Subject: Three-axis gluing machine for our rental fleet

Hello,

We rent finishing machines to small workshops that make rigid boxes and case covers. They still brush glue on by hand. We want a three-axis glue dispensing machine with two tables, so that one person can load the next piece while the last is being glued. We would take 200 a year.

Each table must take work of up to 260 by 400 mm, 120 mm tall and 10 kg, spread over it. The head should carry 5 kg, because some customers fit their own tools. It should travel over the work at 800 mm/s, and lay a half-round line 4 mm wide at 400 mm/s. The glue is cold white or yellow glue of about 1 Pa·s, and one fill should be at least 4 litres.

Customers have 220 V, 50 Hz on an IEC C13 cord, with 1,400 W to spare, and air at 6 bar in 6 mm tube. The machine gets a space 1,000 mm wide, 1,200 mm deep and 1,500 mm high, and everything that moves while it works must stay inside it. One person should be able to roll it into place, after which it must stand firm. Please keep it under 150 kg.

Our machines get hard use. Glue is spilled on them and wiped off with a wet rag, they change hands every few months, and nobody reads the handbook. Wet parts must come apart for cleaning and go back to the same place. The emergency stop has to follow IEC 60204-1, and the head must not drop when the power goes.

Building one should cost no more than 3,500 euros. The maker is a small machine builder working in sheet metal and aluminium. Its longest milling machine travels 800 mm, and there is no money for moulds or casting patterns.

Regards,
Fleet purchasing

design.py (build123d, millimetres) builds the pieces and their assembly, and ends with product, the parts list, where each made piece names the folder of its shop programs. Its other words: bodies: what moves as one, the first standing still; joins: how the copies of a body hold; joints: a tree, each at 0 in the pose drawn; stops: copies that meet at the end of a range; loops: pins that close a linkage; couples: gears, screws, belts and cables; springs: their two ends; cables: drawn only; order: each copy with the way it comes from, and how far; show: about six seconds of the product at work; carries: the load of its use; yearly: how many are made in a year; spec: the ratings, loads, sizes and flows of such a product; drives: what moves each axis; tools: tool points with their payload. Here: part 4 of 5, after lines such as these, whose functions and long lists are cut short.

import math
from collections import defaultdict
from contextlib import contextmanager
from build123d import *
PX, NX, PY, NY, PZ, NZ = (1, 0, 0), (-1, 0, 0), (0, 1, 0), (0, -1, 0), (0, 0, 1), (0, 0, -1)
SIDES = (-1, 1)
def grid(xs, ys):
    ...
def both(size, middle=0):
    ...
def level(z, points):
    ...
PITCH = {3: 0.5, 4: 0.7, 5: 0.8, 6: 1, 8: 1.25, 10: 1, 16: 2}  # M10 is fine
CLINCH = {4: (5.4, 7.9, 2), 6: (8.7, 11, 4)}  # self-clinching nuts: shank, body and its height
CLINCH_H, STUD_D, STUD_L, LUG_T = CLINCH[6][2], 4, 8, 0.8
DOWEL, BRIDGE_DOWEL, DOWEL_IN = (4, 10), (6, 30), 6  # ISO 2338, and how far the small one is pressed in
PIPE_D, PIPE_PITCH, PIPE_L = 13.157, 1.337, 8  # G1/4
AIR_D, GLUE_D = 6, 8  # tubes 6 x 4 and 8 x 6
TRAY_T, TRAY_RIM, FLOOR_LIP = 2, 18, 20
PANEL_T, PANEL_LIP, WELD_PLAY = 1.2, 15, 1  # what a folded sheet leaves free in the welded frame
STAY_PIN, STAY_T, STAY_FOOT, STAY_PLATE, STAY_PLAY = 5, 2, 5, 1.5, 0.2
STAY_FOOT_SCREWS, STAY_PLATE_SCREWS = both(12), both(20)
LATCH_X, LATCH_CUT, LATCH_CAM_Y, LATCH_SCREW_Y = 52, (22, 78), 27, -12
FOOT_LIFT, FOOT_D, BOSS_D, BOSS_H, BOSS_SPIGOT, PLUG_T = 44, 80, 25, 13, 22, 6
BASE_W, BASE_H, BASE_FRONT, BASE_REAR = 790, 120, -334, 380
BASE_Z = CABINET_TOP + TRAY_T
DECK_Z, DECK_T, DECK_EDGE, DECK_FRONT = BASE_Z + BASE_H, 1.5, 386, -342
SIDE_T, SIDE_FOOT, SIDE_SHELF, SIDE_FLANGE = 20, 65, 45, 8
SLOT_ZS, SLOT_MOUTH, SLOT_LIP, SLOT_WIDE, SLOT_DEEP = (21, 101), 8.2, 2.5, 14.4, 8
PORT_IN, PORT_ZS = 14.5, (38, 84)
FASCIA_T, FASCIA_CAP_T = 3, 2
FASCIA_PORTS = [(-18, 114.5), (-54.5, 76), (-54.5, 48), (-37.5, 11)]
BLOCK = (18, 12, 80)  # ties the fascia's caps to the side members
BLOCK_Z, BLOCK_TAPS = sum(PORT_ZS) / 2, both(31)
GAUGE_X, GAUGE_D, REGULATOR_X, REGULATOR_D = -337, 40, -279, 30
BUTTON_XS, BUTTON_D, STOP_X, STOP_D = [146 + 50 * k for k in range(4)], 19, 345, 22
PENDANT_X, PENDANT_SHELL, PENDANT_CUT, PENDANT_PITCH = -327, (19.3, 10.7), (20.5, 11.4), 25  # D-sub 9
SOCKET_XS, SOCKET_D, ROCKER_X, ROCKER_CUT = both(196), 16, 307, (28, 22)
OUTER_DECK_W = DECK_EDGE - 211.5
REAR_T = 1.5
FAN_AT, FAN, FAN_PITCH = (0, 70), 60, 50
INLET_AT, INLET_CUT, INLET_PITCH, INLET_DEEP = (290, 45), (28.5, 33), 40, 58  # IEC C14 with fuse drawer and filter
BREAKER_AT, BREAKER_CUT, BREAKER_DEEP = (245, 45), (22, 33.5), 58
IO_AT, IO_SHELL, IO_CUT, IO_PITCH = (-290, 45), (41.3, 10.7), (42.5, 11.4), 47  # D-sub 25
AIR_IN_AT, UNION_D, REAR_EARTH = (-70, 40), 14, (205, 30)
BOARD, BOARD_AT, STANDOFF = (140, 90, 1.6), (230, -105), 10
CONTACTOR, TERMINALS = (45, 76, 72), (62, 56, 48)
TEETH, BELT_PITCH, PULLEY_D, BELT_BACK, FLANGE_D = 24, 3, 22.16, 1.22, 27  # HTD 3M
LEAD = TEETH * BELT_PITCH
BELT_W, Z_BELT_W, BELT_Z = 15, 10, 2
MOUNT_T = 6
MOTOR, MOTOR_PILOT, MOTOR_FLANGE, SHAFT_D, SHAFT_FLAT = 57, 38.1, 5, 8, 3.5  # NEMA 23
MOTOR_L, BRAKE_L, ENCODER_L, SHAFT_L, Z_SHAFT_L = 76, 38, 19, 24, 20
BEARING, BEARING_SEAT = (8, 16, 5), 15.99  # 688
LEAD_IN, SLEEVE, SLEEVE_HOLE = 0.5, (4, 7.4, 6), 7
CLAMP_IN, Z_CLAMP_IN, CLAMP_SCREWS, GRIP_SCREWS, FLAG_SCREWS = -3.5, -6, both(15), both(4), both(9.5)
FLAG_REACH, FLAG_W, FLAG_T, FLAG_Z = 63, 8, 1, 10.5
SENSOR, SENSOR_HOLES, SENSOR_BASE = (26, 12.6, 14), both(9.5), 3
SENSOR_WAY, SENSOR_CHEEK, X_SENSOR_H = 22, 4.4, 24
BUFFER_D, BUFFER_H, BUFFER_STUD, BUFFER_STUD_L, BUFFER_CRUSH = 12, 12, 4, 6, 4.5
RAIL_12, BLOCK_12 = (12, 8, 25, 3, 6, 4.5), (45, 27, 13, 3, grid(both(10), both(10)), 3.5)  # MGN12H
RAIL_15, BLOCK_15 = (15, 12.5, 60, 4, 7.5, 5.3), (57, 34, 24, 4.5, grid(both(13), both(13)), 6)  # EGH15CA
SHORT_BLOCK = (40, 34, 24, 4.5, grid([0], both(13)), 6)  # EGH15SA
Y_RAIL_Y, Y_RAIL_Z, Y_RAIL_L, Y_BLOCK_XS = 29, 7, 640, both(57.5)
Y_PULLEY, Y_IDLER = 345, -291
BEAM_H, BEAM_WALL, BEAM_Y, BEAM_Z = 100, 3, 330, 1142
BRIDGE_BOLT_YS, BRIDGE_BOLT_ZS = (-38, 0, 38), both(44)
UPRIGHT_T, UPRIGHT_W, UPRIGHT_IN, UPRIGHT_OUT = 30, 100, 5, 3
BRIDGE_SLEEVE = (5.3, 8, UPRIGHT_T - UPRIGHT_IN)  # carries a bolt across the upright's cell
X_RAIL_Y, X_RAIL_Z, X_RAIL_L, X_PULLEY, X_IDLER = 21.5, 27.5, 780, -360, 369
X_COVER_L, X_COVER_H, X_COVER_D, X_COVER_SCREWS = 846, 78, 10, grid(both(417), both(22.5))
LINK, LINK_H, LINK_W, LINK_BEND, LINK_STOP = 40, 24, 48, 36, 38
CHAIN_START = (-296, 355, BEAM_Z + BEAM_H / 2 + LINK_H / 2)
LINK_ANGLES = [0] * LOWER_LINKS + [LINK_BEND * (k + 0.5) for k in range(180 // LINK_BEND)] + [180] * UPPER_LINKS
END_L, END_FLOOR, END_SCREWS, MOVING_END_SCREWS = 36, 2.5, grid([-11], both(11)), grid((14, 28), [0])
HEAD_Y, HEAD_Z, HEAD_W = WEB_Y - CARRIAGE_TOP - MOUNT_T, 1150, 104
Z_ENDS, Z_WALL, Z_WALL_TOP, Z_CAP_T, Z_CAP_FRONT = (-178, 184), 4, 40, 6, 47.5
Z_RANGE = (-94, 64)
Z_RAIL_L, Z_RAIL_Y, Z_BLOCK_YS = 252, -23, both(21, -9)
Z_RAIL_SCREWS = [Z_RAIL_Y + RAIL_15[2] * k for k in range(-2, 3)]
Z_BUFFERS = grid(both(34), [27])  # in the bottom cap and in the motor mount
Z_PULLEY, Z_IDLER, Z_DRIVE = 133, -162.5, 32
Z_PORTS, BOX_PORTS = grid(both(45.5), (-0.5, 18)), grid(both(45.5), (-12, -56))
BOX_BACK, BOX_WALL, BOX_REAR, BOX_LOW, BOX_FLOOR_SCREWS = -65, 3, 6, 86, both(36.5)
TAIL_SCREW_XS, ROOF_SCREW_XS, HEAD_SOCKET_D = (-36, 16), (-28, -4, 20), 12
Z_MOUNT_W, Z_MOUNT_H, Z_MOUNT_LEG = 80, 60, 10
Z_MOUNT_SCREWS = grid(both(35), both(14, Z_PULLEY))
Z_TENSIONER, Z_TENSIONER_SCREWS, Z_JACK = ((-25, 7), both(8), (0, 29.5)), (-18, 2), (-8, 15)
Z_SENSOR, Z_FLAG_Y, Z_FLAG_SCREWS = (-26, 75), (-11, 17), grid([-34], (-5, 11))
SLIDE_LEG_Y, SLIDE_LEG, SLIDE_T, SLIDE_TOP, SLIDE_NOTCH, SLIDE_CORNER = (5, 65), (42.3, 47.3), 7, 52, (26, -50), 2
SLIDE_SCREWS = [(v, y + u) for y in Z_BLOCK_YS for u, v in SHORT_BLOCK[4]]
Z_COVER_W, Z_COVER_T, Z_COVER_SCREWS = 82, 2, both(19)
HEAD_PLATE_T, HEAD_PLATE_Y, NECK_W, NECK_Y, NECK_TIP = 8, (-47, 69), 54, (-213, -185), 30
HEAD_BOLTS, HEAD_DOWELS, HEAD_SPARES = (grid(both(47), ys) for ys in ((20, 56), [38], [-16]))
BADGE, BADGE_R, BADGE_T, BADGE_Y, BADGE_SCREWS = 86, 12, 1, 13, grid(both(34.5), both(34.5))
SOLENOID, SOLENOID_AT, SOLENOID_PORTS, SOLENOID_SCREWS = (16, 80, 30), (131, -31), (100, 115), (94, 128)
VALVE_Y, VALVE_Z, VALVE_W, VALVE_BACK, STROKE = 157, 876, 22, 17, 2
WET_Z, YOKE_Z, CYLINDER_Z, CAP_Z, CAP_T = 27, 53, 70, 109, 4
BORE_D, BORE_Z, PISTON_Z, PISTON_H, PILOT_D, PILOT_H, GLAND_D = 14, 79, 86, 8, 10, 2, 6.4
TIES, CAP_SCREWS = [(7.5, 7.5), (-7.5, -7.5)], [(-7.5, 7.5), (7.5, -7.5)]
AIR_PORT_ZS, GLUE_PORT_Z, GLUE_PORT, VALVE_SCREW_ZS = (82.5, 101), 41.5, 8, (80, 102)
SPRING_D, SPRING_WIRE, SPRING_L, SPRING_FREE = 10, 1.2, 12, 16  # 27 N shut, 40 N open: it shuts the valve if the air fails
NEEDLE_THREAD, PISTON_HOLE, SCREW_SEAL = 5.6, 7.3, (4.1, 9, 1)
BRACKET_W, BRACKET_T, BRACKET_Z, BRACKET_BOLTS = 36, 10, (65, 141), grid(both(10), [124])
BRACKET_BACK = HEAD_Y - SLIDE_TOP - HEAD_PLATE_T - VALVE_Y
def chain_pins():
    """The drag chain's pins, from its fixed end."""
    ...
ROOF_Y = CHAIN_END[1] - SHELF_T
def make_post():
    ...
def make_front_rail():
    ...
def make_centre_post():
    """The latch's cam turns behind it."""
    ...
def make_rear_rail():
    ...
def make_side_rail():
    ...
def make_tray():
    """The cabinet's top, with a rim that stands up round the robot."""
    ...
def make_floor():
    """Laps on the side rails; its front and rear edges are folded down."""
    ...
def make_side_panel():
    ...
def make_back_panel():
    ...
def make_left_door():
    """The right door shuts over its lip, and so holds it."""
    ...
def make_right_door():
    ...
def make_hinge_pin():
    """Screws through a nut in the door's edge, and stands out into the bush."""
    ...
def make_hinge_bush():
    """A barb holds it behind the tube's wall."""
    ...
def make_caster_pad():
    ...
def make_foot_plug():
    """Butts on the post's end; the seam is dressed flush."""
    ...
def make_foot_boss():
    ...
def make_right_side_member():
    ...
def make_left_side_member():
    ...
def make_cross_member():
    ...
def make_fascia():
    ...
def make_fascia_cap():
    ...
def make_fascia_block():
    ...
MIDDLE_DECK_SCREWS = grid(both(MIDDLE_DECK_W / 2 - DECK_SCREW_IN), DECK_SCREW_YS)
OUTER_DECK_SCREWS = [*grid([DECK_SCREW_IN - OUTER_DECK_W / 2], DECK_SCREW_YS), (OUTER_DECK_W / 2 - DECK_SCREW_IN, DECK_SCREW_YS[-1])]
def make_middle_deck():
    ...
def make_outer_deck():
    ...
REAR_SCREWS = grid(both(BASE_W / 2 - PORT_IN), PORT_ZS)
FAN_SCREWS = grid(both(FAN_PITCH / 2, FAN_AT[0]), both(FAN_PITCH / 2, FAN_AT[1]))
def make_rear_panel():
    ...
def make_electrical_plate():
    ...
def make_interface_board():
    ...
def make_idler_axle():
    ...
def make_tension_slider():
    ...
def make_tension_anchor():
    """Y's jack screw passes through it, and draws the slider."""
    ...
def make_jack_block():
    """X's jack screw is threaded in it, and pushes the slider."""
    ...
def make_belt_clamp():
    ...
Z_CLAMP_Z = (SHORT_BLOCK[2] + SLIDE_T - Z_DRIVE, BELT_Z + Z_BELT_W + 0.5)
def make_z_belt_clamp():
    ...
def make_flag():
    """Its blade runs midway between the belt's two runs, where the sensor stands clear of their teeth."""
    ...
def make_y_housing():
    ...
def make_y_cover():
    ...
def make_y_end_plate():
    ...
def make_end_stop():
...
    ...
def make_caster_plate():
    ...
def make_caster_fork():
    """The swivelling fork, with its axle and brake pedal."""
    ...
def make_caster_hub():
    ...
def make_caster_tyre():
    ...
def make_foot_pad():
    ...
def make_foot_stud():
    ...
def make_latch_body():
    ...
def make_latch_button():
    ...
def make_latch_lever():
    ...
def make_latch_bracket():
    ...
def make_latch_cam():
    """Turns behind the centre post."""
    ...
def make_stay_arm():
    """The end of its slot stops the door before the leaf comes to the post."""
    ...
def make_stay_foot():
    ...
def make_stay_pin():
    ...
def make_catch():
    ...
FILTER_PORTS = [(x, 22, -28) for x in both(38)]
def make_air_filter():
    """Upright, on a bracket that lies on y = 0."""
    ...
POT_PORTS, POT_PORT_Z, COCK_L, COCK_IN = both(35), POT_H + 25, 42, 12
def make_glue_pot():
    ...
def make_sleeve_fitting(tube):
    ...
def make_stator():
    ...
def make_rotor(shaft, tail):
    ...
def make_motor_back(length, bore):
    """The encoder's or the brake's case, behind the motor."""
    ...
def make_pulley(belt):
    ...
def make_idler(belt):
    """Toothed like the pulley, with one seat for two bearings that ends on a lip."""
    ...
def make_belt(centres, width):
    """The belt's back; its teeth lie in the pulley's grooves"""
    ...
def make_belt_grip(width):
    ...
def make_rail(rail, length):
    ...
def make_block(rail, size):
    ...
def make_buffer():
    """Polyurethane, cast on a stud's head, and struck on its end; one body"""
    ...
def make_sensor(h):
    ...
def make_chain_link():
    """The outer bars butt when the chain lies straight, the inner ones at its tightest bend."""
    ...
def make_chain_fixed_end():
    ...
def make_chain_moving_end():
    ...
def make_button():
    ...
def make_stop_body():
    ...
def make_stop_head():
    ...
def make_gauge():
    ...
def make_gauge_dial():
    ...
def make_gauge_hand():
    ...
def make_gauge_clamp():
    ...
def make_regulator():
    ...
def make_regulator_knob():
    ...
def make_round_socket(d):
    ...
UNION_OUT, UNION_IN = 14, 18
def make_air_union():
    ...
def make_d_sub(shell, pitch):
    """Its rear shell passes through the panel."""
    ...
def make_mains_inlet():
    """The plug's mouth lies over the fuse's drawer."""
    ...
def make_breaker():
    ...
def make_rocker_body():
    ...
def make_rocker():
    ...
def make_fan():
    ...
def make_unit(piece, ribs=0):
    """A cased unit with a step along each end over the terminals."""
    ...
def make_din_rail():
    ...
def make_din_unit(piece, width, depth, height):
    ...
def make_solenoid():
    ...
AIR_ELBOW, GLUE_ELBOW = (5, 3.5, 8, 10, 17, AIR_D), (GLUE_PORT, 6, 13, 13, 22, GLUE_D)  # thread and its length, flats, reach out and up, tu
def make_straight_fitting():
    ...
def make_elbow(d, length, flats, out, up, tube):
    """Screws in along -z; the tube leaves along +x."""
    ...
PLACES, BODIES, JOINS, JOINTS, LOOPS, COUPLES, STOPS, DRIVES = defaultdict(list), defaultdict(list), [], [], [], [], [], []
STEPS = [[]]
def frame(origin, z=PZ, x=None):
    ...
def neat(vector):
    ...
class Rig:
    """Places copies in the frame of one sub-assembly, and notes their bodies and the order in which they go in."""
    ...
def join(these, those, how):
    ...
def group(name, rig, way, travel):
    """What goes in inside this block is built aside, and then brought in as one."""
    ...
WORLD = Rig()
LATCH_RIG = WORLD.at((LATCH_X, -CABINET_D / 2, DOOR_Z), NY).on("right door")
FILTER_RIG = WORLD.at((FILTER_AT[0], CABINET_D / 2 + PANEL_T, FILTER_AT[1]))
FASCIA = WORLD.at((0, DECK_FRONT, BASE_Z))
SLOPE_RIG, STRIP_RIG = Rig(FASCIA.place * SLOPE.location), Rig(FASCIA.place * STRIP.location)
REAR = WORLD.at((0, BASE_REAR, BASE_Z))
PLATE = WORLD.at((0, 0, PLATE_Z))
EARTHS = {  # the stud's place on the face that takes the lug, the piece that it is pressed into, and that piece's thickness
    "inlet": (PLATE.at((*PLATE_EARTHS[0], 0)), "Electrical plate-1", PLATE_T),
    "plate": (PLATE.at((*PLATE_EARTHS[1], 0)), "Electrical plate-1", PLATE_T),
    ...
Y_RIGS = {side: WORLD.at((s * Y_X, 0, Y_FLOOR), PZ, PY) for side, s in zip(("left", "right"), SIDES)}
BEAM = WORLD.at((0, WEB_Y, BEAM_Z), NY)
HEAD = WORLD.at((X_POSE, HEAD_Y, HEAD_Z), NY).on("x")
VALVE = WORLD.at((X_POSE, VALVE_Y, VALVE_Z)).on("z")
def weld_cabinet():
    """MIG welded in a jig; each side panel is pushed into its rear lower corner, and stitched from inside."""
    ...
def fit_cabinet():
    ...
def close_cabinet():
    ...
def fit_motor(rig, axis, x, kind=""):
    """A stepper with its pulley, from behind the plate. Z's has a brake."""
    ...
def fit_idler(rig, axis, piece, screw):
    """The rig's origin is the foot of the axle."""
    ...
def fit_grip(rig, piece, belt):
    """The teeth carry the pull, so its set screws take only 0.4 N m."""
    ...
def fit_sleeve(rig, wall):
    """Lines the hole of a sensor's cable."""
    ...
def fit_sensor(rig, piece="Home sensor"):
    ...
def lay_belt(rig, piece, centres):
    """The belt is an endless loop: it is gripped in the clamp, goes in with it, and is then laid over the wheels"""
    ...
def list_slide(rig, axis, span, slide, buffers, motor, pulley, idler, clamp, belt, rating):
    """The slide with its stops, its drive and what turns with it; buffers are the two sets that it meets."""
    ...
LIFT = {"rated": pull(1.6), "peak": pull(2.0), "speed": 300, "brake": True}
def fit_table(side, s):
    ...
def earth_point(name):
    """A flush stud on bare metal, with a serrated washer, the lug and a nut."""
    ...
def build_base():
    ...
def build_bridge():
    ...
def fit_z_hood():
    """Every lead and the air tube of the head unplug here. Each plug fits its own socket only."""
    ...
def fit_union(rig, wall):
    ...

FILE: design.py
def build_head():
    drive, moving = HEAD.at((0, 0, Z_DRIVE), PZ, PY), HEAD.on("z")
    with group("z housing", HEAD, PZ, 100):
        housing = HEAD.fit("Z housing")
        fit_sleeve(HEAD.at((Z_SENSOR[0], Z_SENSOR[1] + SENSOR_WAY, 0)), housing)
        HEAD.fit("Z rail", frame((0, Z_RAIL_Y, 0), PZ, PY))
        HEAD.screw("Cap screw M4x12", level(RAIL_15[1] - RAIL_15[5], grid([0], Z_RAIL_SCREWS)))
        moving.fit("Z block", *[frame((0, y, 0), PZ, PY) for y in Z_BLOCK_YS], way=NY, travel=260)
        fit_sensor(HEAD.at((*Z_SENSOR, 0), PZ, PY))
        with group("z motor mount", HEAD, PY, 90):
            HEAD.fit("Z motor mount", (0, Z_PULLEY, 0))
            motor, pulley = fit_motor(drive, "z", Z_PULLEY, "z ")
        HEAD.screw("Cap screw M4x14", level(-MOUNT_T, Z_MOUNT_SCREWS), NZ, 70)
        HEAD.fit("Z tensioner", (0, Z_IDLER, 0))
        HEAD.screw("Button screw M5x14", level(-MOUNT_T, grid(Z_TENSIONER_SCREWS, [Z_IDLER])), NZ)
        idler = fit_idler(HEAD.at((0, Z_IDLER, Z_TENSIONER[2][1])), "z", "Z idler", "Button screw M5x25")
        with group("motor box", HEAD, NZ, 110):
            HEAD.fit("Motor box")
            solenoid = HEAD.at((BOX_WALL - HEAD_W / 2, *SOLENOID_AT))
            solenoid.fit("Solenoid valve", way=PY, travel=100)
            HEAD.screw("Button screw M3x8", [(-HEAD_W / 2, y, SOLENOID_AT[1] - 6) for y in SOLENOID_SCREWS], NX)
            HEAD.screw("Straight fitting", [(BOX_WALL - HEAD_W / 2, y, SOLENOID_AT[1] + 4) for y in SOLENOID_PORTS], NX)
            HEAD.fit("Motor box floor", (0, BOX_LOW, 0), way=NY)
            HEAD.screw("Sunk screw M4x14", [(x, BOX_LOW - Z_CAP_T, z) for x, z in BOX_PORTS], NY)
            HEAD.fit("Z hood roof", (0, ROOF_Y, 0), way=NZ)
            HEAD.screw("Button screw M3x12", level(BOX_BACK + BOX_REAR, ROOF_SCREWS), travel=60)
        HEAD.screw("Button screw M3x12", level(0, grid(BOX_FLOOR_SCREWS, [BOX_LOW - Z_CAP_T / 2])))
        fit_z_hood()
        HEAD.fit("Z top cap", (0, Z_ENDS[1], 0), way=PY)
        HEAD.screw("Sunk screw M4x14", [(x, Z_ENDS[1] + Z_CAP_T, z) for x, z in Z_PORTS + BOX_PORTS], PY)
        HEAD.fit("Z bottom cap", (0, Z_ENDS[0], 0), way=NY)
        HEAD.screw("Sunk screw M4x14", [(x, Z_ENDS[0] - Z_CAP_T, z) for x, z in Z_PORTS], NY)
        HEAD.screw("Sunk screw M4x25", [(Z_JACK[0], Z_ENDS[0] - Z_CAP_T, Z_JACK[1])], NY)
        buffers = [HEAD.screw("Buffer", [(x, y, z) for x, z in Z_BUFFERS], way, 20) for y, way in ((Z_ENDS[0], PY), (Z_PULLEY - Z_MOUNT_H / 2, NY))]
    HEAD.screw("Cap screw M5x16", level(0, HEAD_SCREWS), travel=60)
    with group("z carriage", HEAD, PZ, 60):
        carriage = moving.fit("Z carriage")
        moving.dowels(level(SLIDE_TOP, HEAD_DOWELS), PZ, carriage)
        moving.fit("Z flag", (0, 0, SHORT_BLOCK[2]), way=NZ)
        moving.screw("Button screw M3x6", level(SHORT_BLOCK[2] - FLAG_T, Z_FLAG_SCREWS), NZ)
    moving.screw("Cap screw M4x8", level(SHORT_BLOCK[2] + SLIDE_T - 4.2, SLIDE_SCREWS))
    with group("z clamp", HEAD, PZ, 40):
        clamp = drive.on("z").fit("Z belt clamp")
        fit_grip(drive.on("z"), "Z belt grip", Z_BELT_W)
    drive.on("z").screw("Sunk screw M4x20", level(Z_CLAMP_Z[1], grid(CLAMP_SCREWS, [0])))
    belt = lay_belt(drive, "Z belt", (Z_IDLER, Z_PULLEY))
    list_slide(drive, "z", Z_RANGE, carriage, buffers, motor, pulley, idler, clamp, belt, LIFT)
    HEAD.fit("Z cover", (0, 0, Z_CAP_FRONT))
    HEAD.screw("Button screw M3x8", level(Z_CAP_FRONT + Z_COVER_T, grid(Z_COVER_SCREWS, (Z_ENDS[0] - Z_CAP_T / 2, Z_ENDS[1] + Z_CAP_T / 2))))
    face = SLIDE_TOP + HEAD_PLATE_T
    with group("head plate", HEAD, PZ, 40):
        moving.dowels(level(face, PLATE_DOWELS), PZ, moving.fit("Head plate", (0, 0, SLIDE_TOP)))
    moving.screw("Black screw M4x14", level(face, HEAD_BOLTS))
    moving.fit("Badge plate", (0, BADGE_Y, face))
    moving.screw("Button screw M3x6", [(x, y + BADGE_Y, face + BADGE_T) for x, y in BADGE_SCREWS])
    with group("valve", VALVE, NY, 60):
        build_valve()
    moving.screw("Cap screw M5x16", level(face + BRACKET_T, BRACKET_SCREWS))


ELBOWS = [(GLUE_PORT_Z, -22), (AIR_PORT_ZS[0], 40), (AIR_PORT_ZS[1], 0)]  # height, and lean toward the rear


def elbow_rig(z, lean):
    return VALVE.at((VALVE_W / 2, 0, z), PX, (0, math.sin(math.radians(lean)), math.cos(math.radians(lean))))


def build_valve():
    needle = VALVE.on("needle")
    cylinder = VALVE.fit("Valve cylinder")
    VALVE.fit("Stem O-ring", (0, 0, CYLINDER_Z + PILOT_H + 1), way=NZ)
    VALVE.fit("Valve yoke", way=NZ)
    with group("wet body", VALVE, NZ, 60):
        VALVE.fit("Wet body")
        VALVE.fit("Stem O-ring", (0, 0, YOKE_Z - PILOT_H - 1))
    VALVE.screw("Cap screw M3x50", level(WET_Z, TIES), NZ, 60)
    with group("nozzle", VALVE, NZ, 30):
        nozzle = VALVE.fit("Nozzle")
        seat = VALVE.fit("Valve seat", travel=40)
        join(seat, nozzle, "press")
        VALVE.fit("Nozzle O-ring", (0, 0, WET_Z + 1))
    with group("needle", VALVE, PZ, 110):
        stem = needle.fit("Needle")
        piston = needle.fit("Valve piston")
        needle.fit("Piston O-ring", (0, 0, PISTON_Z + PISTON_H / 2))
    VALVE.fit("Valve spring", (0, 0, SPRING_Z))
    VALVE.fit("Cap O-ring", (0, 0, CAP_Z - 0.4))
    VALVE.fit("Valve cap")
    VALVE.screw("Button screw M3x10", level(CAP_Z + CAP_T, CAP_SCREWS))
    with group("stroke screw", VALVE, PZ, 30):
        stop = VALVE.screw("Cap screw M4x30", [(0, 0, SPRING_Z + 2 + STROKE + 30)])
        VALVE.fit("Nut M4", (0, 0, CAP_Z + CAP_T + SCREW_SEAL[2]), way=NZ)
        VALVE.fit("Sealing washer", (0, 0, CAP_Z + CAP_T), way=NZ)
    for piece, place in zip(("Glue elbow", "Elbow fitting", "Elbow fitting"), ELBOWS):
        elbow_rig(*place).fit(piece)
    VALVE.fit("Valve bracket", way=PY)
    VALVE.screw("Cap screw M4x16", [(0, BRACKET_BACK - 9.5, z) for z in VALVE_SCREW_ZS], PY)
    VALVE.joint("needle", "slide", (0, 0, PISTON_Z), PZ, range=[0, STROKE])
    STOPS.extend([{"joint": "needle", "at": 0, "between": stem + seat}, {"joint": "needle", "at": STROKE, "between": piston + stop}])
    DRIVES.append({"joint": "needle", "by": cylinder + piston, "rated": 70, "peak": 85, "speed": 100})  # air at 6 bar, of which the spring takes 27 to 40 N


def link_rig(k):
    """The frame of link k, at its first pin; the one after the last is the moving end."""
    angle = math.radians([*LINK_ANGLES, 180][k])
    body = f"link {k + 1}" if k < len(LINK_ANGLES) else "x"
    return WORLD.at(chain_pins()[k], (-math.sin(angle), 0, math.cos(angle)), (math.cos(angle), 0, math.sin(angle))).on(body)


LINK_BENDS = [b - a for a, b in zip([0, *LINK_ANGLES], LINK_ANGLES)]


def fit_chain():
    start, end = WORLD.at(CHAIN_START), link_rig(len(LINK_ANGLES))
    links = [name for k in range(len(LINK_ANGLES)) for name in link_rig(k).put("Chain link")]
    start.fit("Chain fixed end")
    end.fit("Chain shelf", (0, 0, LINK_H / 2), way=NZ)
    STEPS[-1].extend({"put": [link], "in_place": "opened"} for link in links + end.put("Chain moving end"))  # each springs over the pins of the last
    start.screw("Button screw M4x10", level(END_FLOOR - LINK_H / 2, END_SCREWS))
    end.screw("Button screw M4x10", level(LINK_H / 2 - END_FLOOR, MOVING_END_SCREWS), NZ)
    for k, (pin, bend) in enumerate(zip(chain_pins(), LINK_BENDS)):
        WORLD.on(f"link {k}" if k else "frame").joint(f"link {k + 1}", "hinge", pin, NY, range=[-bend, LINK_STOP - bend], limp=True)
    LOOPS.append({"between": [f"link {len(LINK_ANGLES)}", "x"], "at": neat(chain_pins()[-1]), "axis": NY})


def fit_flanged(rig, piece, pitch, screw, nuts=False):
    rig.fit(piece)
    rig.screw(screw, level(1, grid(both(pitch / 2), [0])), x=PY)
    if nuts:
        rig.screw("Nut M3", level(-REAR_T, grid(both(pitch / 2), [0])), NZ, 70, PY)


def build_fascia():
    panel = FASCIA.fit("Fascia")
    earth_point("fascia")
    behind = -FASCIA_T - 3
    for x in BUTTON_XS:
        SLOPE_RIG.fit("Button", (x, 0, 0))
        SLOPE_RIG.fit("Button nut", (x, 0, behind), way=NZ, travel=35)
    stop, gauge, regulator = (SLOPE_RIG.at((x, 0, 0)) for x in (STOP_X, GAUGE_X, REGULATOR_X))
    stop.step(stop.put("Stop body") + stop.put("Stop head"), PZ)
    stop.fit("Stop nut", (0, 0, behind), way=NZ, travel=45)
    gauge.step(gauge.put("Gauge") + gauge.put("Gauge dial") + gauge.put("Gauge hand", Rot(0, 0, 25)), PZ)
    join(["Gauge hand-1"], ["Gauge-1"], "press")  # it sits on the spindle of the gauge's movement
    gauge.fit("Gauge clamp", way=NZ, travel=40)
    gauge.fit("Gauge nut", (0, 0, -27), way=NZ, travel=20)
    regulator.step(regulator.put("Regulator") + regulator.put("Regulator knob"), NZ, 45)
    regulator.fit("Regulator nut")
    for x in SOCKET_XS:
        STRIP_RIG.fit("Pedal socket", (x, 0, 0))
        STRIP_RIG.fit("Panel nut M16", (x, 0, behind), way=NZ)
    fit_flanged(STRIP_RIG.at((PENDANT_X, 0, 0)), "Pendant socket", PENDANT_PITCH, "Jack post")
    rocker = STRIP_RIG.at((ROCKER_X, 0, 0))
    join(rocker.step(rocker.put("Rocker body") + rocker.put("Rocker"), PZ)[:1], panel, "snap")
    for s in SIDES:
        FASCIA.fit("Fascia cap", (s * (BASE_W - FASCIA_CAP_T) / 2 - FASCIA_CAP_T / 2, 0, 0), way=(s, 0, 0))
        FASCIA.screw("Button screw M3x8", [(s * BASE_W / 2, y, z) for y, z in FASCIA_PORTS], (s, 0, 0))


def outside(at):
    return REAR.at((at[0], REAR_T, at[1]), PY, NX)


def close_base():
    deck = DECK_Z - DECK_T / 2
    for piece, place, screws in (
        ("Middle deck", Pos(0, 0, deck), MIDDLE_DECK_SCREWS),
        *[("Outer deck", frame((s * (DECK_EDGE - OUTER_DECK_W / 2), 0, deck), (0, 0, s), (s, 0, 0)), OUTER_DECK_SCREWS) for s in SIDES],
    ):
        WORLD.fit(piece, place, way=NY, travel=750)
        WORLD.screw("Button screw M3x6", [(*Rig(place).point((x, y, 0))[:2], DECK_Z) for x, y in screws])
    with group("fascia", WORLD, NY, 120):
        build_fascia()
    for s in SIDES:
        WORLD.screw("Button screw M3x8", [(s * BASE_W / 2, BASE_FRONT - BLOCK[1] / 2, BASE_Z + BLOCK_Z + z) for z in BLOCK_TAPS], (s, 0, 0))
    with group("rear panel", WORLD, PY, 80):
        panel = REAR.fit("Rear panel", way=PY)
        earth_point("rear panel")
        fit_flanged(outside(INLET_AT), "Mains inlet", INLET_PITCH, "Button screw M3x6", nuts=True)
        fit_flanged(outside(IO_AT), "Signal socket", IO_PITCH, "Jack post", nuts=True)
        join(outside(BREAKER_AT).fit("Breaker", travel=70), panel, "snap")
        fit_union(outside(AIR_IN_AT), REAR_T)
        outside(FAN_AT).fit("Fan", (0, 0, -REAR_T - 15), way=NZ)
        REAR.screw("Button screw M4x10", [(x, REAR_T, z) for x, z in FAN_SCREWS], PY)
    REAR.screw("Button screw M4x10", [(x, REAR_T, z) for x, z in REAR_SCREWS], PY)


with group("weldment", WORLD, PZ, 10):
    weld_cabinet()
fit_cabinet()
earth_point("cabinet")
with group("robot", WORLD, PZ, 60):
    build_base()
    with group("bridge", WORLD, PZ, 200):
        build_bridge()
    for s, side in zip(SIDES, ("Left", "Right")):
        dowels = WORLD.screw("Dowel 6x30", [(s * (BASE_W / 2 - SIDE_T + BRIDGE_DOWEL[1]), BEAM_Y, BASE_Z + z) for z in PORT_ZS], (-s, 0, 0))
        join(dowels, [f"{side} side member-1"], "press")
        WORLD.screw("Cap screw M6x12", [(s * (BASE_W / 2 + UPRIGHT_IN), BEAM_Y + y, BASE_Z + z) for y, z in grid(BRIDGE_BOLT_YS[::2], SLOT_ZS)], (s, 0, 0), 50)
    build_head()
    fit_chain()
    close_base()
    for side, s in zip(Y_RIGS, SIDES):
        fit_table(side, s)
close_cabinet()


def copies(name, piece):
    return [place * piece for place in PLACES[name]]


if __name__ == "__main__":
    assembly = Compound(children=[
        *copies("Foot plug", make_foot_plug()),  # Foot plug
        *copies("Foot boss", make_foot_boss()),  # Foot boss
        *copies("Post", make_post()),  # Post
        *copies("Front rail", make_front_rail()),  # Front rail
        *copies("Rear rail", make_rear_rail()),  # Rear rail
        *copies("Side rail", make_side_rail()),  # Side rail
        *copies("Centre post", make_centre_post()),  # Centre post
        *copies("Floor", make_floor()),  # Floor
        *copies("Caster pad", make_caster_pad()),  # Caster pad
        *copies("Side panel", make_side_panel()),  # Side panel
        *copies("Tray", make_tray()),  # Tray
        *copies("Caster plate", make_caster_plate()),  # Caster plate
        *copies("Caster fork", make_caster_fork()),  # Caster fork
        *copies("Caster hub", make_caster_hub()),  # Caster hub
        *copies("Caster tyre", make_caster_tyre()),  # Caster tyre
        *copies("Foot pad", make_foot_pad()),  # Foot pad
        *copies("Foot stud", make_foot_stud()),  # Foot stud
        *copies("Thin nut M16", make_nut(16, 24, 8)),  # Thin nut M16
        *copies("Tray grommet", make_grommet(TRAY_T)),  # Tray grommet
        *copies("Glue pot", make_glue_pot()),  # Glue pot
        *copies("Vent valve", make_sleeve_fitting(AIR_D)),  # Vent valve
        *copies("Glue coupling", make_sleeve_fitting(GLUE_D)),  # Glue coupling
        *copies("Hinge bush", make_hinge_bush()),  # Hinge bush
        *copies("Catch", make_catch()),  # Catch
        *copies("Tapping screw", make_tapping_screw()),  # Tapping screw
        *copies("Right door", make_right_door()),  # Right door
        *copies("Clinch nut M6", make_clinch_nut(6)),  # Clinch nut M6
        *copies("Latch body", make_latch_body()),  # Latch body
        *copies("Latch lever", make_latch_lever()),  # Latch lever
        *copies("Latch button", make_latch_button()),  # Latch button
        *copies("Latch bracket", make_latch_bracket()),  # Latch bracket
        *copies("Latch cam", make_latch_cam()),  # Latch cam
        *copies("Hinge pin", make_hinge_pin()),  # Hinge pin
        *copies("Left door", make_left_door()),  # Left door
        *copies("Stay arm", make_stay_arm()),  # Stay arm
        *copies("Stay pin", make_stay_pin()),  # Stay pin
        *copies("Stay foot", make_stay_foot()),  # Stay foot
        *copies("Earth stud", make_earth_stud()),  # Earth stud
        *copies("Serrated washer M4", make_ring(4.3, 8, LUG_T)),  # Serrated washer M4
        *copies("Earth lug", make_earth_lug()),  # Earth lug
        *copies("Nut M4", make_nut(4, 7, 3.2)),  # Nut M4
        *copies("Electrical plate", make_electrical_plate()),  # Electrical plate
        *copies("Standoff", make_ring(3, 4.2, STANDOFF)),  # Standoff
        *copies("Clinch nut M4", make_clinch_nut(4)),  # Clinch nut M4
        *copies("Interface board", make_interface_board()),  # Interface board
        *copies("Motor supply", make_unit("Motor supply", 11)),  # Motor supply
        *copies("Logic supply", make_unit("Logic supply", 9)),  # Logic supply
        *copies("Controller", make_unit("Controller", 5)),  # Controller
        *copies("Driver", make_unit("Driver", 7)),  # Driver
        *copies("Manifold", make_unit("Manifold")),  # Manifold
        *copies("Air switch", make_unit("Air switch")),  # Air switch
        *copies("Safety relay", make_unit("Safety relay")),  # Safety relay
        *copies("DIN rail", make_din_rail()),  # DIN rail
        *copies("Breaker", make_breaker()),  # Breaker
        *copies("Contactor", make_din_unit("Contactor", *CONTACTOR)),  # Contactor
        *copies("Terminals", make_din_unit("Terminals", *TERMINALS)),  # Terminals
        *copies("Left side member", make_left_side_member()),  # Left side member
        *copies("Right side member", make_right_side_member()),  # Right side member
        *copies("Cross member", make_cross_member()),  # Cross member
        *copies("Dowel 4x10", make_dowel(*DOWEL)),  # Dowel 4x10
        *copies("Dowel 6x30", make_dowel(*BRIDGE_DOWEL)),  # Dowel 6x30
        *copies("Y housing", make_y_housing()),  # Y housing
        *copies("Cable sleeve", make_ring(*SLEEVE)),  # Cable sleeve
        *copies("Y rail", make_rail(RAIL_12, Y_RAIL_L)),  # Y rail
        *copies("Y block", make_block(RAIL_12, BLOCK_12)),  # Y block
        *copies("End stop", make_end_stop()),  # End stop
        *copies("Buffer", make_buffer()),  # Buffer
        *copies("Stator", make_stator()),  # Stator
        *copies("Rotor", make_rotor(SHAFT_L, 8)),  # Rotor
        *copies("Encoder", make_motor_back(ENCODER_L, 9)),  # Encoder
        *copies("Pulley", make_pulley(BELT_W)),  # Pulley
        *copies("Tension slider", make_tension_slider()),  # Tension slider
        *copies("Tension anchor", make_tension_anchor()),  # Tension anchor
        *copies("Idler", make_idler(BELT_W)),  # Idler
        *copies("Bearing inner ring", make_ring(BEARING[0], 10.6, BEARING[2])),  # Bearing inner ring
        *copies("Bearing outer ring", make_ring(10.7, *BEARING[1:])),  # Bearing outer ring
        *copies("Idler axle", make_idler_axle()),  # Idler axle
        *copies("Home sensor", make_sensor(SENSOR[2])),  # Home sensor
        *copies("X home sensor", make_sensor(X_SENSOR_H)),  # X home sensor
        *copies("Belt clamp", make_belt_clamp()),  # Belt clamp
        *copies("Belt grip", make_belt_grip(BELT_W)),  # Belt grip
        *copies("Flag", make_flag()),  # Flag
        *copies("Saddle", make_saddle()),  # Saddle
        *copies("Y belt", make_belt(Y_PULLEY - Y_IDLER, BELT_W)),  # Y belt
        *copies("Y cover", make_y_cover()),  # Y cover
        *copies("Y end plate", make_y_end_plate()),  # Y end plate
        *copies("Slot strip", make_slot_strip()),  # Slot strip
        *copies("Slot nut", make_slot_nut()),  # Slot nut
        *copies("Fascia block", make_fascia_block()),  # Fascia block
        *copies("Beam", make_beam()),  # Beam
        *copies("X rail", make_rail(RAIL_15, X_RAIL_L)),  # X rail
        *copies("Block", make_block(RAIL_15, BLOCK_15)),  # Block
        *copies("Clamp post", make_clamp_post()),  # Clamp post
        *copies("X carriage", make_x_carriage()),  # X carriage
        *copies("Jack block", make_jack_block()),  # Jack block
        *copies("X belt", make_belt(X_IDLER - X_PULLEY, BELT_W)),  # X belt
        *copies("Motor hood", make_motor_hood()),  # Motor hood
        *copies("Left upright", make_left_upright()),  # Left upright
        *copies("Upright cap", make_upright_cap()),  # Upright cap
        *copies("Hose clip", make_hose_clip()),  # Hose clip
        *copies("Bridge sleeve", make_ring(*BRIDGE_SLEEVE)),  # Bridge sleeve
        *copies("Right upright", make_right_upright()),  # Right upright
        *copies("X cover", make_x_cover()),  # X cover
        *copies("Cover spacer", make_ring(4.3, 8, X_COVER_D - 2)),  # Cover spacer
        *copies("Z housing", make_z_housing()),  # Z housing
        *copies("Z rail", make_rail(RAIL_15, Z_RAIL_L)),  # Z rail
        *copies("Z block", make_block(RAIL_15, SHORT_BLOCK)),  # Z block
        *copies("Z motor mount", make_z_motor_mount()),  # Z motor mount
        *copies("Z stator", make_stator()),  # Z stator
        *copies("Z rotor", make_rotor(Z_SHAFT_L, BRAKE_L + 8)),  # Z rotor
        *copies("Z encoder", make_motor_back(ENCODER_L, 9)),  # Z encoder
        *copies("Z brake", make_motor_back(BRAKE_L, BRAKE_L)),  # Z brake
        *copies("Z pulley", make_pulley(Z_BELT_W)),  # Z pulley
        *copies("Z tensioner", make_z_tensioner()),  # Z tensioner
        *copies("Z idler", make_idler(Z_BELT_W)),  # Z idler
        *copies("Motor box", make_motor_box()),  # Motor box
        *copies("Solenoid valve", make_solenoid()),  # Solenoid valve
        *copies("Straight fitting", make_straight_fitting()),  # Straight fitting
        *copies("Motor box floor", make_motor_box_floor()),  # Motor box floor
        *copies("Z hood roof", make_z_hood_roof()),  # Z hood roof
        *copies("Z hood", make_z_hood()),  # Z hood
        *copies("Motor socket", make_round_socket(HEAD_SOCKET_D)),  # Motor socket
        *copies("Encoder socket", make_round_socket(HEAD_SOCKET_D)),  # Encoder socket
        *copies("Head socket", make_round_socket(HEAD_SOCKET_D)),  # Head socket
        *copies("Panel nut M12", make_nut(HEAD_SOCKET_D, 15, 3)),  # Panel nut M12
        *copies("Chain shelf", make_chain_shelf()),  # Chain shelf
        *copies("Z top cap", make_z_top_cap()),  # Z top cap
        *copies("Z bottom cap", make_z_bottom_cap()),  # Z bottom cap
        *copies("Z carriage", make_z_carriage()),  # Z carriage
        *copies("Z flag", make_z_flag()),  # Z flag
        *copies("Z belt clamp", make_z_belt_clamp()),  # Z belt clamp
        *copies("Z belt grip", make_belt_grip(Z_BELT_W)),  # Z belt grip
        *copies("Z belt", make_belt(Z_PULLEY - Z_IDLER, Z_BELT_W)),  # Z belt
        *copies("Z cover", make_z_cover()),  # Z cover
        *copies("Head plate", make_head_plate()),  # Head plate
        *copies("Badge plate", make_badge_plate()),  # Badge plate
        *copies("Valve cylinder", make_valve_cylinder()),  # Valve cylinder
        *copies("Stem O-ring", make_o_ring(4, 1.5)),  # Stem O-ring
        *copies("Valve yoke", make_valve_yoke()),  # Valve yoke
        *copies("Wet body", make_wet_body()),  # Wet body
        *copies("Nozzle", make_nozzle()),  # Nozzle
        *copies("Valve seat", make_valve_seat()),  # Valve seat
        *copies("Nozzle O-ring", make_o_ring(8, 1.5)),  # Nozzle O-ring
        *copies("Needle", make_needle()),  # Needle
        *copies("Valve piston", make_valve_piston()),  # Valve piston
        *copies("Piston O-ring", make_o_ring(11, 1.5)),  # Piston O-ring
        *copies("Valve spring", make_valve_spring()),  # Valve spring
        *copies("Cap O-ring", make_o_ring(14, 1)),  # Cap O-ring

        *copies("Valve cap", make_valve_cap()),  # Valve cap
        *copies("Sealing washer", make_ring(*SCREW_SEAL)),  # Sealing washer
        *copies("Glue elbow", make_elbow(*GLUE_ELBOW)),  # Glue elbow
        *copies("Elbow fitting", make_elbow(*AIR_ELBOW)),  # Elbow fitting
        *copies("Valve bracket", make_valve_bracket()),  # Valve bracket
        *copies("Chain link", make_chain_link()),  # Chain link
        *copies("Chain fixed end", make_chain_fixed_end()),  # Chain fixed end
        *copies("Chain moving end", make_chain_moving_end()),  # Chain moving end
        *copies("Middle deck", make_middle_deck()),  # Middle deck
        *copies("Outer deck", make_outer_deck()),  # Outer deck
        *copies("Fascia", make_fascia()),  # Fascia
        *copies("Button", make_button()),  # Button
        *copies("Button nut", make_nut(BUTTON_D, 22, 3)),  # Button nut
        *copies("Stop body", make_stop_body()),  # Stop body
        *copies("Stop head", make_stop_head()),  # Stop head
        *copies("Stop nut", make_nut(STOP_D, 26, 3)),  # Stop nut
        *copies("Gauge", make_gauge()),  # Gauge
        *copies("Gauge dial", make_gauge_dial()),  # Gauge dial
        *copies("Gauge hand", make_gauge_hand()),  # Gauge hand
        *copies("Gauge clamp", make_gauge_clamp()),  # Gauge clamp
        *copies("Gauge nut", make_nut(10, 14, 3)),  # Gauge nut
        *copies("Regulator", make_regulator()),  # Regulator
        *copies("Regulator knob", make_regulator_knob()),  # Regulator knob
        *copies("Regulator nut", make_ring(REGULATOR_D, 39, 7)),  # Regulator nut
        *copies("Pedal socket", make_round_socket(SOCKET_D)),  # Pedal socket
        *copies("Panel nut M16", make_nut(SOCKET_D, 19, 3)),  # Panel nut M16
        *copies("Pendant socket", make_d_sub(PENDANT_SHELL, PENDANT_PITCH)),  # Pendant socket
        *copies("Jack post", make_jack_post(6)),  # Jack post
        *copies("Rocker body", make_rocker_body()),  # Rocker body
        *copies("Rocker", make_rocker()),  # Rocker
        *copies("Fascia cap", make_fascia_cap()),  # Fascia cap
        *copies("Rear panel", make_rear_panel()),  # Rear panel
        *copies("Mains inlet", make_mains_inlet()),  # Mains inlet
        *copies("Nut M3", make_nut(3, 5.5, 2.4)),  # Nut M3
        *copies("Signal socket", make_d_sub(IO_SHELL, IO_PITCH)),  # Signal socket
        *copies("Air union", make_air_union()),  # Air union
        *copies("Panel nut M14", make_nut(UNION_D, 17, 3)),  # Panel nut M14
        *copies("Fan", make_fan()),  # Fan
        *copies("Table bearer", make_table_bearer()),  # Table bearer
        *copies("Left table", make_left_table()),  # Left table
        *copies("Side fence", make_side_fence()),  # Side fence
        *copies("Rear fence", make_rear_fence()),  # Rear fence
        *copies("Right table", make_right_table()),  # Right table
        *copies("Washer M8", make_ring(8.4, 16, 1.6)),  # Washer M8
        *copies("Back panel", make_back_panel()),  # Back panel
        *copies("Panel grommet", make_grommet(PANEL_T)),  # Panel grommet
        *copies("Air filter", make_air_filter()),  # Air filter
        *copies("Black screw M4x14", make_cap_screw(4, 14)),  # Black screw M4x14
        *copies("Button screw M3x6", make_button_screw(3, 6)),  # Button screw M3x6
        *copies("Button screw M3x8", make_button_screw(3, 8)),  # Button screw M3x8
        *copies("Button screw M3x10", make_button_screw(3, 10)),  # Button screw M3x10
        *copies("Button screw M3x12", make_button_screw(3, 12)),  # Button screw M3x12
        *copies("Button screw M4x6", make_button_screw(4, 6)),  # Button screw M4x6
        *copies("Button screw M4x8", make_button_screw(4, 8)),  # Button screw M4x8
        *copies("Button screw M4x10", make_button_screw(4, 10)),  # Button screw M4x10
        *copies("Button screw M4x14", make_button_screw(4, 14)),  # Button screw M4x14
        *copies("Button screw M5x14", make_button_screw(5, 14)),  # Button screw M5x14
        *copies("Button screw M5x25", make_button_screw(5, 25)),  # Button screw M5x25
        *copies("Button screw M5x30", make_button_screw(5, 30)),  # Button screw M5x30
        *copies("Button screw M5x40", make_button_screw(5, 40)),  # Button screw M5x40
        *copies("Cap screw M3x10", make_cap_screw(3, 10)),  # Cap screw M3x10
        *copies("Cap screw M3x50", make_cap_screw(3, 50)),  # Cap screw M3x50
        *copies("Cap screw M4x8", make_cap_screw(4, 8)),  # Cap screw M4x8
        *copies("Cap screw M4x10", make_cap_screw(4, 10)),  # Cap screw M4x10
        *copies("Cap screw M4x12", make_cap_screw(4, 12)),  # Cap screw M4x12
        *copies("Cap screw M4x14", make_cap_screw(4, 14)),  # Cap screw M4x14
        *copies("Cap screw M4x16", make_cap_screw(4, 16)),  # Cap screw M4x16
        *copies("Cap screw M4x20", make_cap_screw(4, 20)),  # Cap screw M4x20
        *copies("Cap screw M4x25", make_cap_screw(4, 25)),  # Cap screw M4x25
        *copies("Cap screw M4x30", make_cap_screw(4, 30)),  # Cap screw M4x30
        *copies("Cap screw M4x45", make_cap_screw(4, 45)),  # Cap screw M4x45
        *copies("Cap screw M5x10", make_cap_screw(5, 10)),  # Cap screw M5x10
        *copies("Cap screw M5x16", make_cap_screw(5, 16)),  # Cap screw M5x16
        *copies("Cap screw M5x20", make_cap_screw(5, 20)),  # Cap screw M5x20
        *copies("Cap screw M6x12", make_cap_screw(6, 12)),  # Cap screw M6x12
        *copies("Cap screw M6x30", make_cap_screw(6, 30)),  # Cap screw M6x30
        *copies("Hex bolt M8x10", make_hex_bolt(8, 10)),  # Hex bolt M8x10
        *copies("Hex bolt M8x12", make_hex_bolt(8, 12)),  # Hex bolt M8x12
        *copies("Set screw M4x6", make_set_screw(4, 6)),  # Set screw M4x6
        *copies("Set screw M4x10", make_set_screw(4, 10)),  # Set screw M4x10
        *copies("Sunk screw M3x10", make_sunk_screw(3, 10)),  # Sunk screw M3x10
        *copies("Sunk screw M4x12", make_sunk_screw(4, 12)),  # Sunk screw M4x12
        *copies("Sunk screw M4x14", make_sunk_screw(4, 14)),  # Sunk screw M4x14
        *copies("Sunk screw M4x20", make_sunk_screw(4, 20)),  # Sunk screw M4x20
        *copies("Sunk screw M4x25", make_sunk_screw(4, 25)),  # Sunk screw M4x25
    ])

# ---------------------------------------------------------------- product

BLUE, BRIGHT, STAINLESS, ZINC, BLACK = "#0a7ed6 paint", "#d9d7db paint", "stainless steel", "zinc steel", "black plastic"
S235, DC01, AL6063, AL6061, AL5052, SS304 = "mild steel S235", "steel DC01", "aluminium 6063-T6", "aluminium 6061-T6", "aluminium 5052-H32", "stainless steel 304"
SATIN = "anodised aluminium"


def thread(male, d, start, end, pitch=None):
    return {"male": male, "d": d, "pitch": pitch or PITCH[d], "from": list(start), "to": list(end)}


def made(material, finish, *names, **more):
    return {name: {"folder": name.lower().replace(" ", "_"), "material": material, "finish": finish, **more} for name in names}


def bought(name, finish, material, grams=None, threads=None):
    return {"bought": name, "finish": finish, "material": material, **({"grams": grams} if grams else {}), **({"threads": threads} if threads else {})}


def block_threads(rail, size):
    return [thread(False, rail[3], (x, y, size[2]), (x, y, size[2] - size[5])) for x, y in size[4]]


def pulley_thread(belt):
    return [thread(False, 4, (PULLEY_D / 2, 0, BELT_Z + belt / 2), (SHAFT_FLAT, 0, BELT_Z + belt / 2))]


def panel_nut(d, pitch, height=3, finish="chrome"):
    return bought(f"panel nut M{d}x{pitch}", finish, "brass", threads=[thread(False, d, (0, 0, 0), (0, 0, height), pitch)])


def pipe_thread(male, mouth, way):
    return thread(male, PIPE_D, mouth, neat(Vector(mouth) + Vector(way) * (PIPE_L if male else PIPE_L + 2)), PIPE_PITCH)


STANDARDS = {"Dowel": "ISO2338", "Cap screw": "ISO4762", "Black screw": "ISO4762", "Button screw": "ISO7380", "Sunk screw": "ISO10642", "Set screw": "ISO4026", "Hex bolt": "ISO4017"}
# These sizes clamp less than one diameter, too little to keep their preload: they are bought with a polyamide patch on the thread, DIN 267-28
PATCHED = [f"{kind} {size}" for kind, sizes in (
    ("Button screw", ("M3x6", "M3x8", "M4x6", "M4x8", "M4x10")), ("Cap screw", ("M4x8", "M5x10", "M6x12")), ("Hex bolt", ("M8x10", "M8x12"))) for size in sizes]
STEPPER = "closed-loop stepper motor NEMA 23, 2 N m, 48 V 4 A, 1000-line encoder"
Z_STEPPER = f"{STEPPER}, spring-applied brake 24 V 2 N m"
GUIDE_12, GUIDE_15, SHORT_GUIDE, CHAIN = "linear guide MGN12H", "linear guide EGH15CA", "linear guide EGH15SA", "drag chain 18 x 37, pitch 40"
CASTER, FOOT, LATCH, STAY = "swivel caster 75 with brake, 80 kg", "levelling foot 80, M16", "flush push-button latch", "sliding door stay, 200 long"
GAUGE, REGULATOR = "panel pressure gauge 40, 1 MPa", "air regulator for panels, M30x1.5, 0.7 MPa"
STOP, ROCKER = "emergency stop switch 22, two normally closed contacts, 24 V 3 A", "rocker switch, two-pole, 250 V 16 A"

PIECES = {
    **made(S235, BLUE, "Post", "Front rail", "Rear rail", "Side rail", "Centre post", "Caster pad", "Foot plug"),
    **made(S235, BLUE, "Foot boss", threads=[thread(False, 16, (0, 0, -BOSS_H), (0, 0, PLUG_T))]),
    **made(DC01, BLUE, "Tray", "Floor", "Side panel", "Back panel", "Left door", "Right door"),
    **made("free-cutting steel 11SMnPb30", ZINC, "Hinge pin", threads=[thread(True, 6, (0, 0, -1.6), (0, 0, -CLINCH_H - 1))]),
    **made("acetal (POM)", BLACK, "Hinge bush"),
    **made(AL6063, SATIN, "Left side member", "Right side member", "Cross member", "Fascia", "Y housing", "Y cover", "Saddle"),
    **made(AL6063, SATIN, "Left upright", "Right upright", "Beam", "X cover", "Z housing", "Motor box"),
    **made(AL6061, SATIN, "Fascia block", "End stop", "Table bearer", "Tension slider", "Tension anchor", "Jack block", "Belt clamp", "Z belt clamp", "Clamp post"),
    **made(AL6061, SATIN, "Side fence", "Rear fence", "X carriage", "Z carriage", "Z top cap", "Z bottom cap", "Motor box floor"),
    **made(AL6061, SATIN, "Z motor mount", "Z tensioner", "Z hood roof", "Chain shelf", "Head plate", "Valve bracket"),
    **made(AL6061, "aluminium", "Left table", "Right table"),
    **made(AL5052, SATIN, "Z cover", "Motor hood", "Z hood"),
    **made(SS304, STAINLESS, "Fascia cap", "Middle deck", "Outer deck", "Y end plate", "Upright cap", "Badge plate", "Flag", "Z flag"),
    **made("galvanised steel DX51D", ZINC, "Rear panel", "Electrical plate"),
    **made("stainless steel 303", STAINLESS, "Idler axle"),
    **made("FR4", "green", "Interface board"),
    **made(AL6061, "#0b68c4 anodised", "Valve cylinder"),
    **made(AL6061, "#0b68c4 anodised", "Valve cap", threads=[thread(False, 4, (0, 0, CAP_Z + CAP_T), (0, 0, SPRING_Z + SPRING_L))]),
    **made(AL6061, "#55565a anodised", "Valve yoke"),
    **made("brass C360", "brass", "Valve piston", threads=[thread(False, 3, (0, 0, PISTON_Z), (0, 0, PISTON_Z + PISTON_HOLE - 0.8))]),
    **made(SS304, STAINLESS, "Valve spring"),
    **made("stainless steel 303", STAINLESS, "Wet body", threads=[thread(False, 10, (0, 0, WET_Z + 2), (0, 0, WET_Z + 9))]),
    **made("stainless steel 303", "blackened steel", "Nozzle", threads=[thread(True, 10, (0, 0, WET_Z + 2), (0, 0, WET_Z + 7))]),
    **made("PTFE", "white plastic", "Valve seat"),
    **made("stainless steel 420", STAINLESS, "Needle", threads=[thread(True, 3, (0, 0, PISTON_Z + 1.1), (0, 0, PISTON_Z + NEEDLE_THREAD))]),
    **{name: {"bought": f"{code} {name.split()[-1]}" + " with thread lock patch" * (name in PATCHED), "finish": "blackened steel" if kind == "Black screw" else STAINLESS}
       for name in PLACES for kind, code in STANDARDS.items() if name.startswith(kind)},
    "Tapping screw": {"bought": "TAPPING 3.5x9.5"},
    "Nut M3": {"bought": "ISO4032 M3"},
    "Nut M4": {"bought": "ISO4032 M4"},
    "Thin nut M16": {"bought": "ISO4035 M16"},
    "Washer M8": {"bought": "ISO7089 M8"},
    **{f"Clinch nut M{d}": {"bought": f"CLINCH M{d}"} for d in CLINCH},
    "Earth stud": {"bought": f"STUD M{STUD_D}x{STUD_L}"},
    "Standoff": {"bought": f"STANDOFF M3x{STANDOFF}"},
    "Bearing inner ring": {"bought": "BEARING 688"},
    "Bearing outer ring": {"bought": "BEARING 688"},
    "Stem O-ring": {"bought": "ORING 4x1.5", "material": "rubber FKM"},
    "Nozzle O-ring": {"bought": "ORING 8x1.5", "material": "rubber FKM"},
    "Piston O-ring": {"bought": "ORING 11x1.5", "material": "rubber NBR"},
    "Cap O-ring": {"bought": "ORING 14x1", "material": "rubber NBR"},
    "Slot nut": bought("T-slot nut M6, slot 8", ZINC, "steel", threads=[thread(False, 6, (0, 0, 0), (0, 0, -4.5))]),
    "Slot strip": bought("slot cover strip 8, cut to length", "#b4b4ba plastic", "PVC"),
    "Tray grommet": bought("rubber grommet 28 for 2 mm sheet", "black rubber", "rubber"),
    "Panel grommet": bought("rubber grommet 28 for 1.2 mm sheet", "black rubber", "rubber"),
    "Hose clip": bought("P-clip for 8 mm tube", BLACK, "PA6"),
    "Cable sleeve": bought("rubber grommet sleeve for a 7 mm hole", "black rubber", "rubber"),
    "Cover spacer": bought("spacer 4.3 x 8 x 8", "aluminium", "aluminium"),
    "Bridge sleeve": bought("spacer 5.3 x 8 x 25", ZINC, "steel"),
    "Sealing washer": bought("thread seal washer M4, steel with a bonded NBR lip", ZINC, "steel"),
    "Serrated washer M4": bought("serrated lock washer DIN 6798 A 4.3", ZINC, "steel"),
    "Earth lug": bought("ring terminal M4", "brass", "brass"),
    "Caster plate": bought(CASTER, ZINC, "steel", 190),
    "Caster fork": bought(CASTER, ZINC, "steel", 330),
    "Caster hub": bought(CASTER, "grey plastic", "PP", 60),
    "Caster tyre": bought(CASTER, "#7c1216 plastic", "TPU", 70),
    "Foot pad": bought(FOOT, BLACK, "PA6", 110),
    "Foot stud": bought(FOOT, ZINC, "steel", 190, [thread(True, 16, (0, 0, 46), (0, 0, 130))]),
    "Latch body": bought(LATCH, "#55565a paint", "zinc", 90, [thread(False, 4, (0, LATCH_SCREW_Y, -17), (0, LATCH_SCREW_Y, -8))]),
    "Latch lever": bought(LATCH, "#55565a paint", "zinc"),
    "Latch button": bought(LATCH, "#f01c1c plastic", "ABS"),
    "Latch bracket": bought(LATCH, ZINC, "steel"),
    "Latch cam": bought(LATCH, ZINC, "steel"),
    "Stay arm": bought(STAY, ZINC, "steel"),
    "Stay pin": bought(STAY, ZINC, "steel"),
    "Stay foot": bought(STAY, ZINC, "steel", threads=[thread(False, 3, (x, 0, STAY_PLAY + STAY_FOOT), (x, 0, STAY_PLAY)) for x in STAY_FOOT_SCREWS]),
    "Catch": bought("magnetic catch, 40 N", "white plastic", "ABS", 20),
    "Air filter": bought("air filter G1/4, 5 micron, 1 MPa, with bracket", "grey plastic", "aluminium", 220, [pipe_thread(False, FILTER_PORTS[0], PX)]),
    "Glue pot": bought("pressure pot 5 litres, 0.7 MPa, with dip tube and relief valve", STAINLESS, "stainless steel 304", 4200, [pipe_thread(False, (x, 0, POT_PORT_Z), NZ) for x in POT_PORTS]),
    "Vent valve": bought("hand slide valve 3/2, G1/4, for 6 mm tube: shuts off and vents", "#b4232a anodised", "aluminium", 45, [pipe_thread(True, (0, 0, 0), NZ)]),
    "Glue coupling": bought("quick coupling G1/4 for 8 mm tube, both halves self-sealing", STAINLESS, "stainless steel 316", 80, [pipe_thread(True, (0, 0, 0), NZ)]),
    "Stator": bought(STEPPER, "black paint", "steel", 850),
    "Rotor": bought(STEPPER, "steel", "steel", 300),
    "Encoder": bought(STEPPER, BLACK, "PA6", 50),
    "Z stator": bought(Z_STEPPER, "black paint", "steel", 850),
    "Z rotor": bought(Z_STEPPER, "steel", "steel", 320),
    "Z brake": bought(Z_STEPPER, "steel", "steel", 430),
    "Z encoder": bought(Z_STEPPER, BLACK, "PA6", 50),
    "Pulley": bought("toothed pulley HTD 3M, 24 teeth, for 15 mm, bore 8", "aluminium", "aluminium", threads=pulley_thread(BELT_W)),
    "Z pulley": bought("toothed pulley HTD 3M, 24 teeth, for 10 mm, bore 8", "aluminium", "aluminium", threads=pulley_thread(Z_BELT_W)),
    **{name: bought(f"toothed idler HTD 3M, 24 teeth, for {width} mm, bore 16", "aluminium", "aluminium") for name, width in (("Idler", BELT_W), ("Z idler", Z_BELT_W))},
    **{name: bought(f"steel-cord toothed belt HTD {2 * centres + LEAD:.0f}-3M-{width}", "black rubber", "TPU")
       for name, centres, width in (("X belt", X_IDLER - X_PULLEY, BELT_W), ("Y belt", Y_PULLEY - Y_IDLER, BELT_W), ("Z belt", Z_PULLEY - Z_IDLER, Z_BELT_W))},
    "Belt grip": bought("toothed belt clamp plate HTD 3M, 15 wide", "aluminium", "aluminium"),
    "Z belt grip": bought("toothed belt clamp plate HTD 3M, 10 wide", "aluminium", "aluminium"),
    "Y rail": bought(GUIDE_12, "steel", "steel", 415),
    "Y block": bought(GUIDE_12, "steel", "steel", 54, block_threads(RAIL_12, BLOCK_12)),
    "X rail": bought(GUIDE_15, "steel", "steel", 975),
    "Z rail": bought(SHORT_GUIDE, "steel", "steel", 315),
    "Z block": bought(SHORT_GUIDE, "steel", "steel", 90, block_threads(RAIL_15, SHORT_BLOCK)),
    "Block": bought(GUIDE_15, "steel", "steel", 150, block_threads(RAIL_15, BLOCK_15)),
    "Buffer": bought("polyurethane buffer 12 x 12, 90 Shore A, M4 stud", "black rubber", "TPU", 3, [thread(True, BUFFER_STUD, (0, 0, 0), (0, 0, -BUFFER_STUD_L))]),
    "Home sensor": bought("slotted optical sensor 24 V, NPN", BLACK, "PBT", 5),
    "X home sensor": bought("slotted optical sensor 24 V, NPN, slot 20 deep", BLACK, "PBT", 7),
    **{name: bought(CHAIN, BLACK, "PA6") for name in ("Chain link", "Chain fixed end", "Chain moving end")},
    "Button": bought("metal push button 19, 24 V 2 A", STAINLESS, "stainless steel 304", 25, [thread(True, BUTTON_D, (0, 0, 0), (0, 0, -16), 1)]),
    "Button nut": panel_nut(BUTTON_D, 1),
    "Stop body": bought(STOP, "#e8a020 plastic", "PA6", 35, [thread(True, STOP_D, (0, 0, 0), (0, 0, -14), 1)]),
    "Stop head": bought(STOP, "#e8202c plastic", "PA6", 8),
    "Stop nut": panel_nut(STOP_D, 1),
    "Gauge": bought(GAUGE, "chrome", "steel", 60, [thread(True, 10, (0, 0, -22), (0, 0, -36))]),
    "Gauge nut": panel_nut(10, 1),
    "Gauge dial": bought(GAUGE, "white paint", "aluminium"),
    "Gauge hand": bought(GAUGE, "black paint", "aluminium"),
    "Gauge clamp": bought(GAUGE, ZINC, "steel"),
    "Regulator": bought(REGULATOR, "grey paint", "aluminium", 160, [thread(True, REGULATOR_D, (0, 0, 9), (0, 0, -FASCIA_T), 1.5)]),
    "Regulator knob": bought(REGULATOR, "#8f8e8c plastic", "acetal", 15),
    "Regulator nut": panel_nut(REGULATOR_D, 1.5, 7, "#b9b7b5 plastic"),
    "Pedal socket": bought("round socket GX16, 2 poles, 24 V", "#1c1c1e plastic", "zinc", 15, [thread(True, SOCKET_D, (0, 0, 0), (0, 0, -10), 1)]),
    "Panel nut M16": panel_nut(SOCKET_D, 1),
    **{name: bought(f"round socket M12, {poles}", "chrome", "brass", 12, [thread(True, HEAD_SOCKET_D, (0, 0, 0), (0, 0, -10), 1)])
       for name, poles in (("Motor socket", "T-coded, 4 poles, 63 V 12 A"), ("Encoder socket", "A-coded, 12 poles, 30 V 1.5 A"), ("Head socket", "A-coded, 8 poles, 30 V 2 A"))},
    "Panel nut M12": panel_nut(HEAD_SOCKET_D, 1),
    "Panel nut M14": panel_nut(UNION_D, 1),
    "Jack post": bought("D-sub jack post, 4-40 inside, M3x6 outside", "chrome", "brass", threads=[thread(True, 3, (0, 0, 0), (0, 0, -6))]),
    "Pendant socket": bought("D-sub socket, 9 poles", "#3a3632 plastic", "PBT", 8),
    "Signal socket": bought("D-sub socket, 25 poles", ZINC, "PBT", 14),
    "Mains inlet": bought("IEC C14 mains inlet with line filter and fuse, 250 V 10 A", BLACK, "PA6", 60),
    "Rocker body": bought(ROCKER, BLACK, "PA6", 12),
    "Rocker": bought(ROCKER, "#a01418 plastic", "PC", 3),
    "Air union": bought("bulkhead union for 6 mm tube", "chrome", "brass", 25, [thread(True, UNION_D, (0, 0, 0), (0, 0, -UNION_IN), 1)]),
    "Fan": bought("fan 60 x 15, 24 V 2 W", BLACK, "PBT", 40, [thread(False, 4, (x, y, 15), (x, y, 0)) for x, y in grid(both(FAN_PITCH / 2), both(FAN_PITCH / 2))]),
    "Motor supply": bought("power supply 230 V to 48 V 12.5 A, 600 W", "aluminium", "aluminium", 950),
    "Logic supply": bought("power supply 230 V to 24 V 4.5 A, 100 W", "aluminium", "aluminium", 340),
    "Controller": bought("four-axis motion controller, 24 V 8 W", "dark grey paint", "steel", 450),
    "Driver": bought("closed-loop stepper driver 48 V 5.6 A", "black paint", "aluminium", 280),
    "Manifold": bought("air manifold, one inlet and three outlets with push-in fittings", "aluminium", "aluminium", 90),
    "Air switch": bought("pressure switch 0.7 MPa, 24 V", "grey plastic", "PBT", 60),
    "Safety relay": bought("two-channel safety relay 24 V, monitored reset, two instant and two delayed contacts 6 A", "#e8c020 plastic", "PA6", 220),
    "DIN rail": bought("DIN rail 35 x 7.5, 200 long", ZINC, "steel"),
    "Breaker": bought("two-pole circuit breaker for panels, 250 V 10 A", BLACK, "PA6", 45),
    "Contactor": bought("safety contactor, coil 24 V, two poles 48 V DC 25 A, one mirror contact", "grey plastic", "PA6", 280),
    "Terminals": bought("terminal blocks 2.5 mm2, 24 A: nine grey ways, and three earth ways that clamp the rail", "grey plastic", "PA6", 120),
    "Solenoid valve": bought("solenoid valve 5/2, 24 V 1 W, M5 ports", "grey plastic", "aluminium", 75,
                             [thread(False, d, (0, y - SOLENOID_AT[0], z), (deep, y - SOLENOID_AT[0], z))
                              for d, ys, z, deep in ((5, SOLENOID_PORTS, 4, 7), (3, SOLENOID_SCREWS, -6, 8)) for y in ys]),
    "Straight fitting": bought("push-in fitting M5 for 6 mm tube", BLACK, "brass", 6, [thread(True, 5, (0, 0, 0), (0, 0, -4))]),
    "Glue elbow": bought("push-in swivel elbow M8 for 8 mm tube", STAINLESS, "stainless steel 316", 24, [thread(True, GLUE_ELBOW[0], (0, 0, 0), (0, 0, -GLUE_ELBOW[1]))]),
    "Elbow fitting": bought("push-in swivel elbow M5 for 6 mm tube", "#d8cfc6 plastic", "PBT", 5, [thread(True, 5, (0, 0, 0), (0, 0, -3.5))]),
}


LIVE, NEUTRAL, EARTH, POWER, SIGNAL = "brown plastic", "blue plastic", "#9ab520 plastic", "black rubber", "grey plastic"
AIR, CLEAR_TUBE = "#3a8fe0 plastic", "#f1e6e4 plastic"
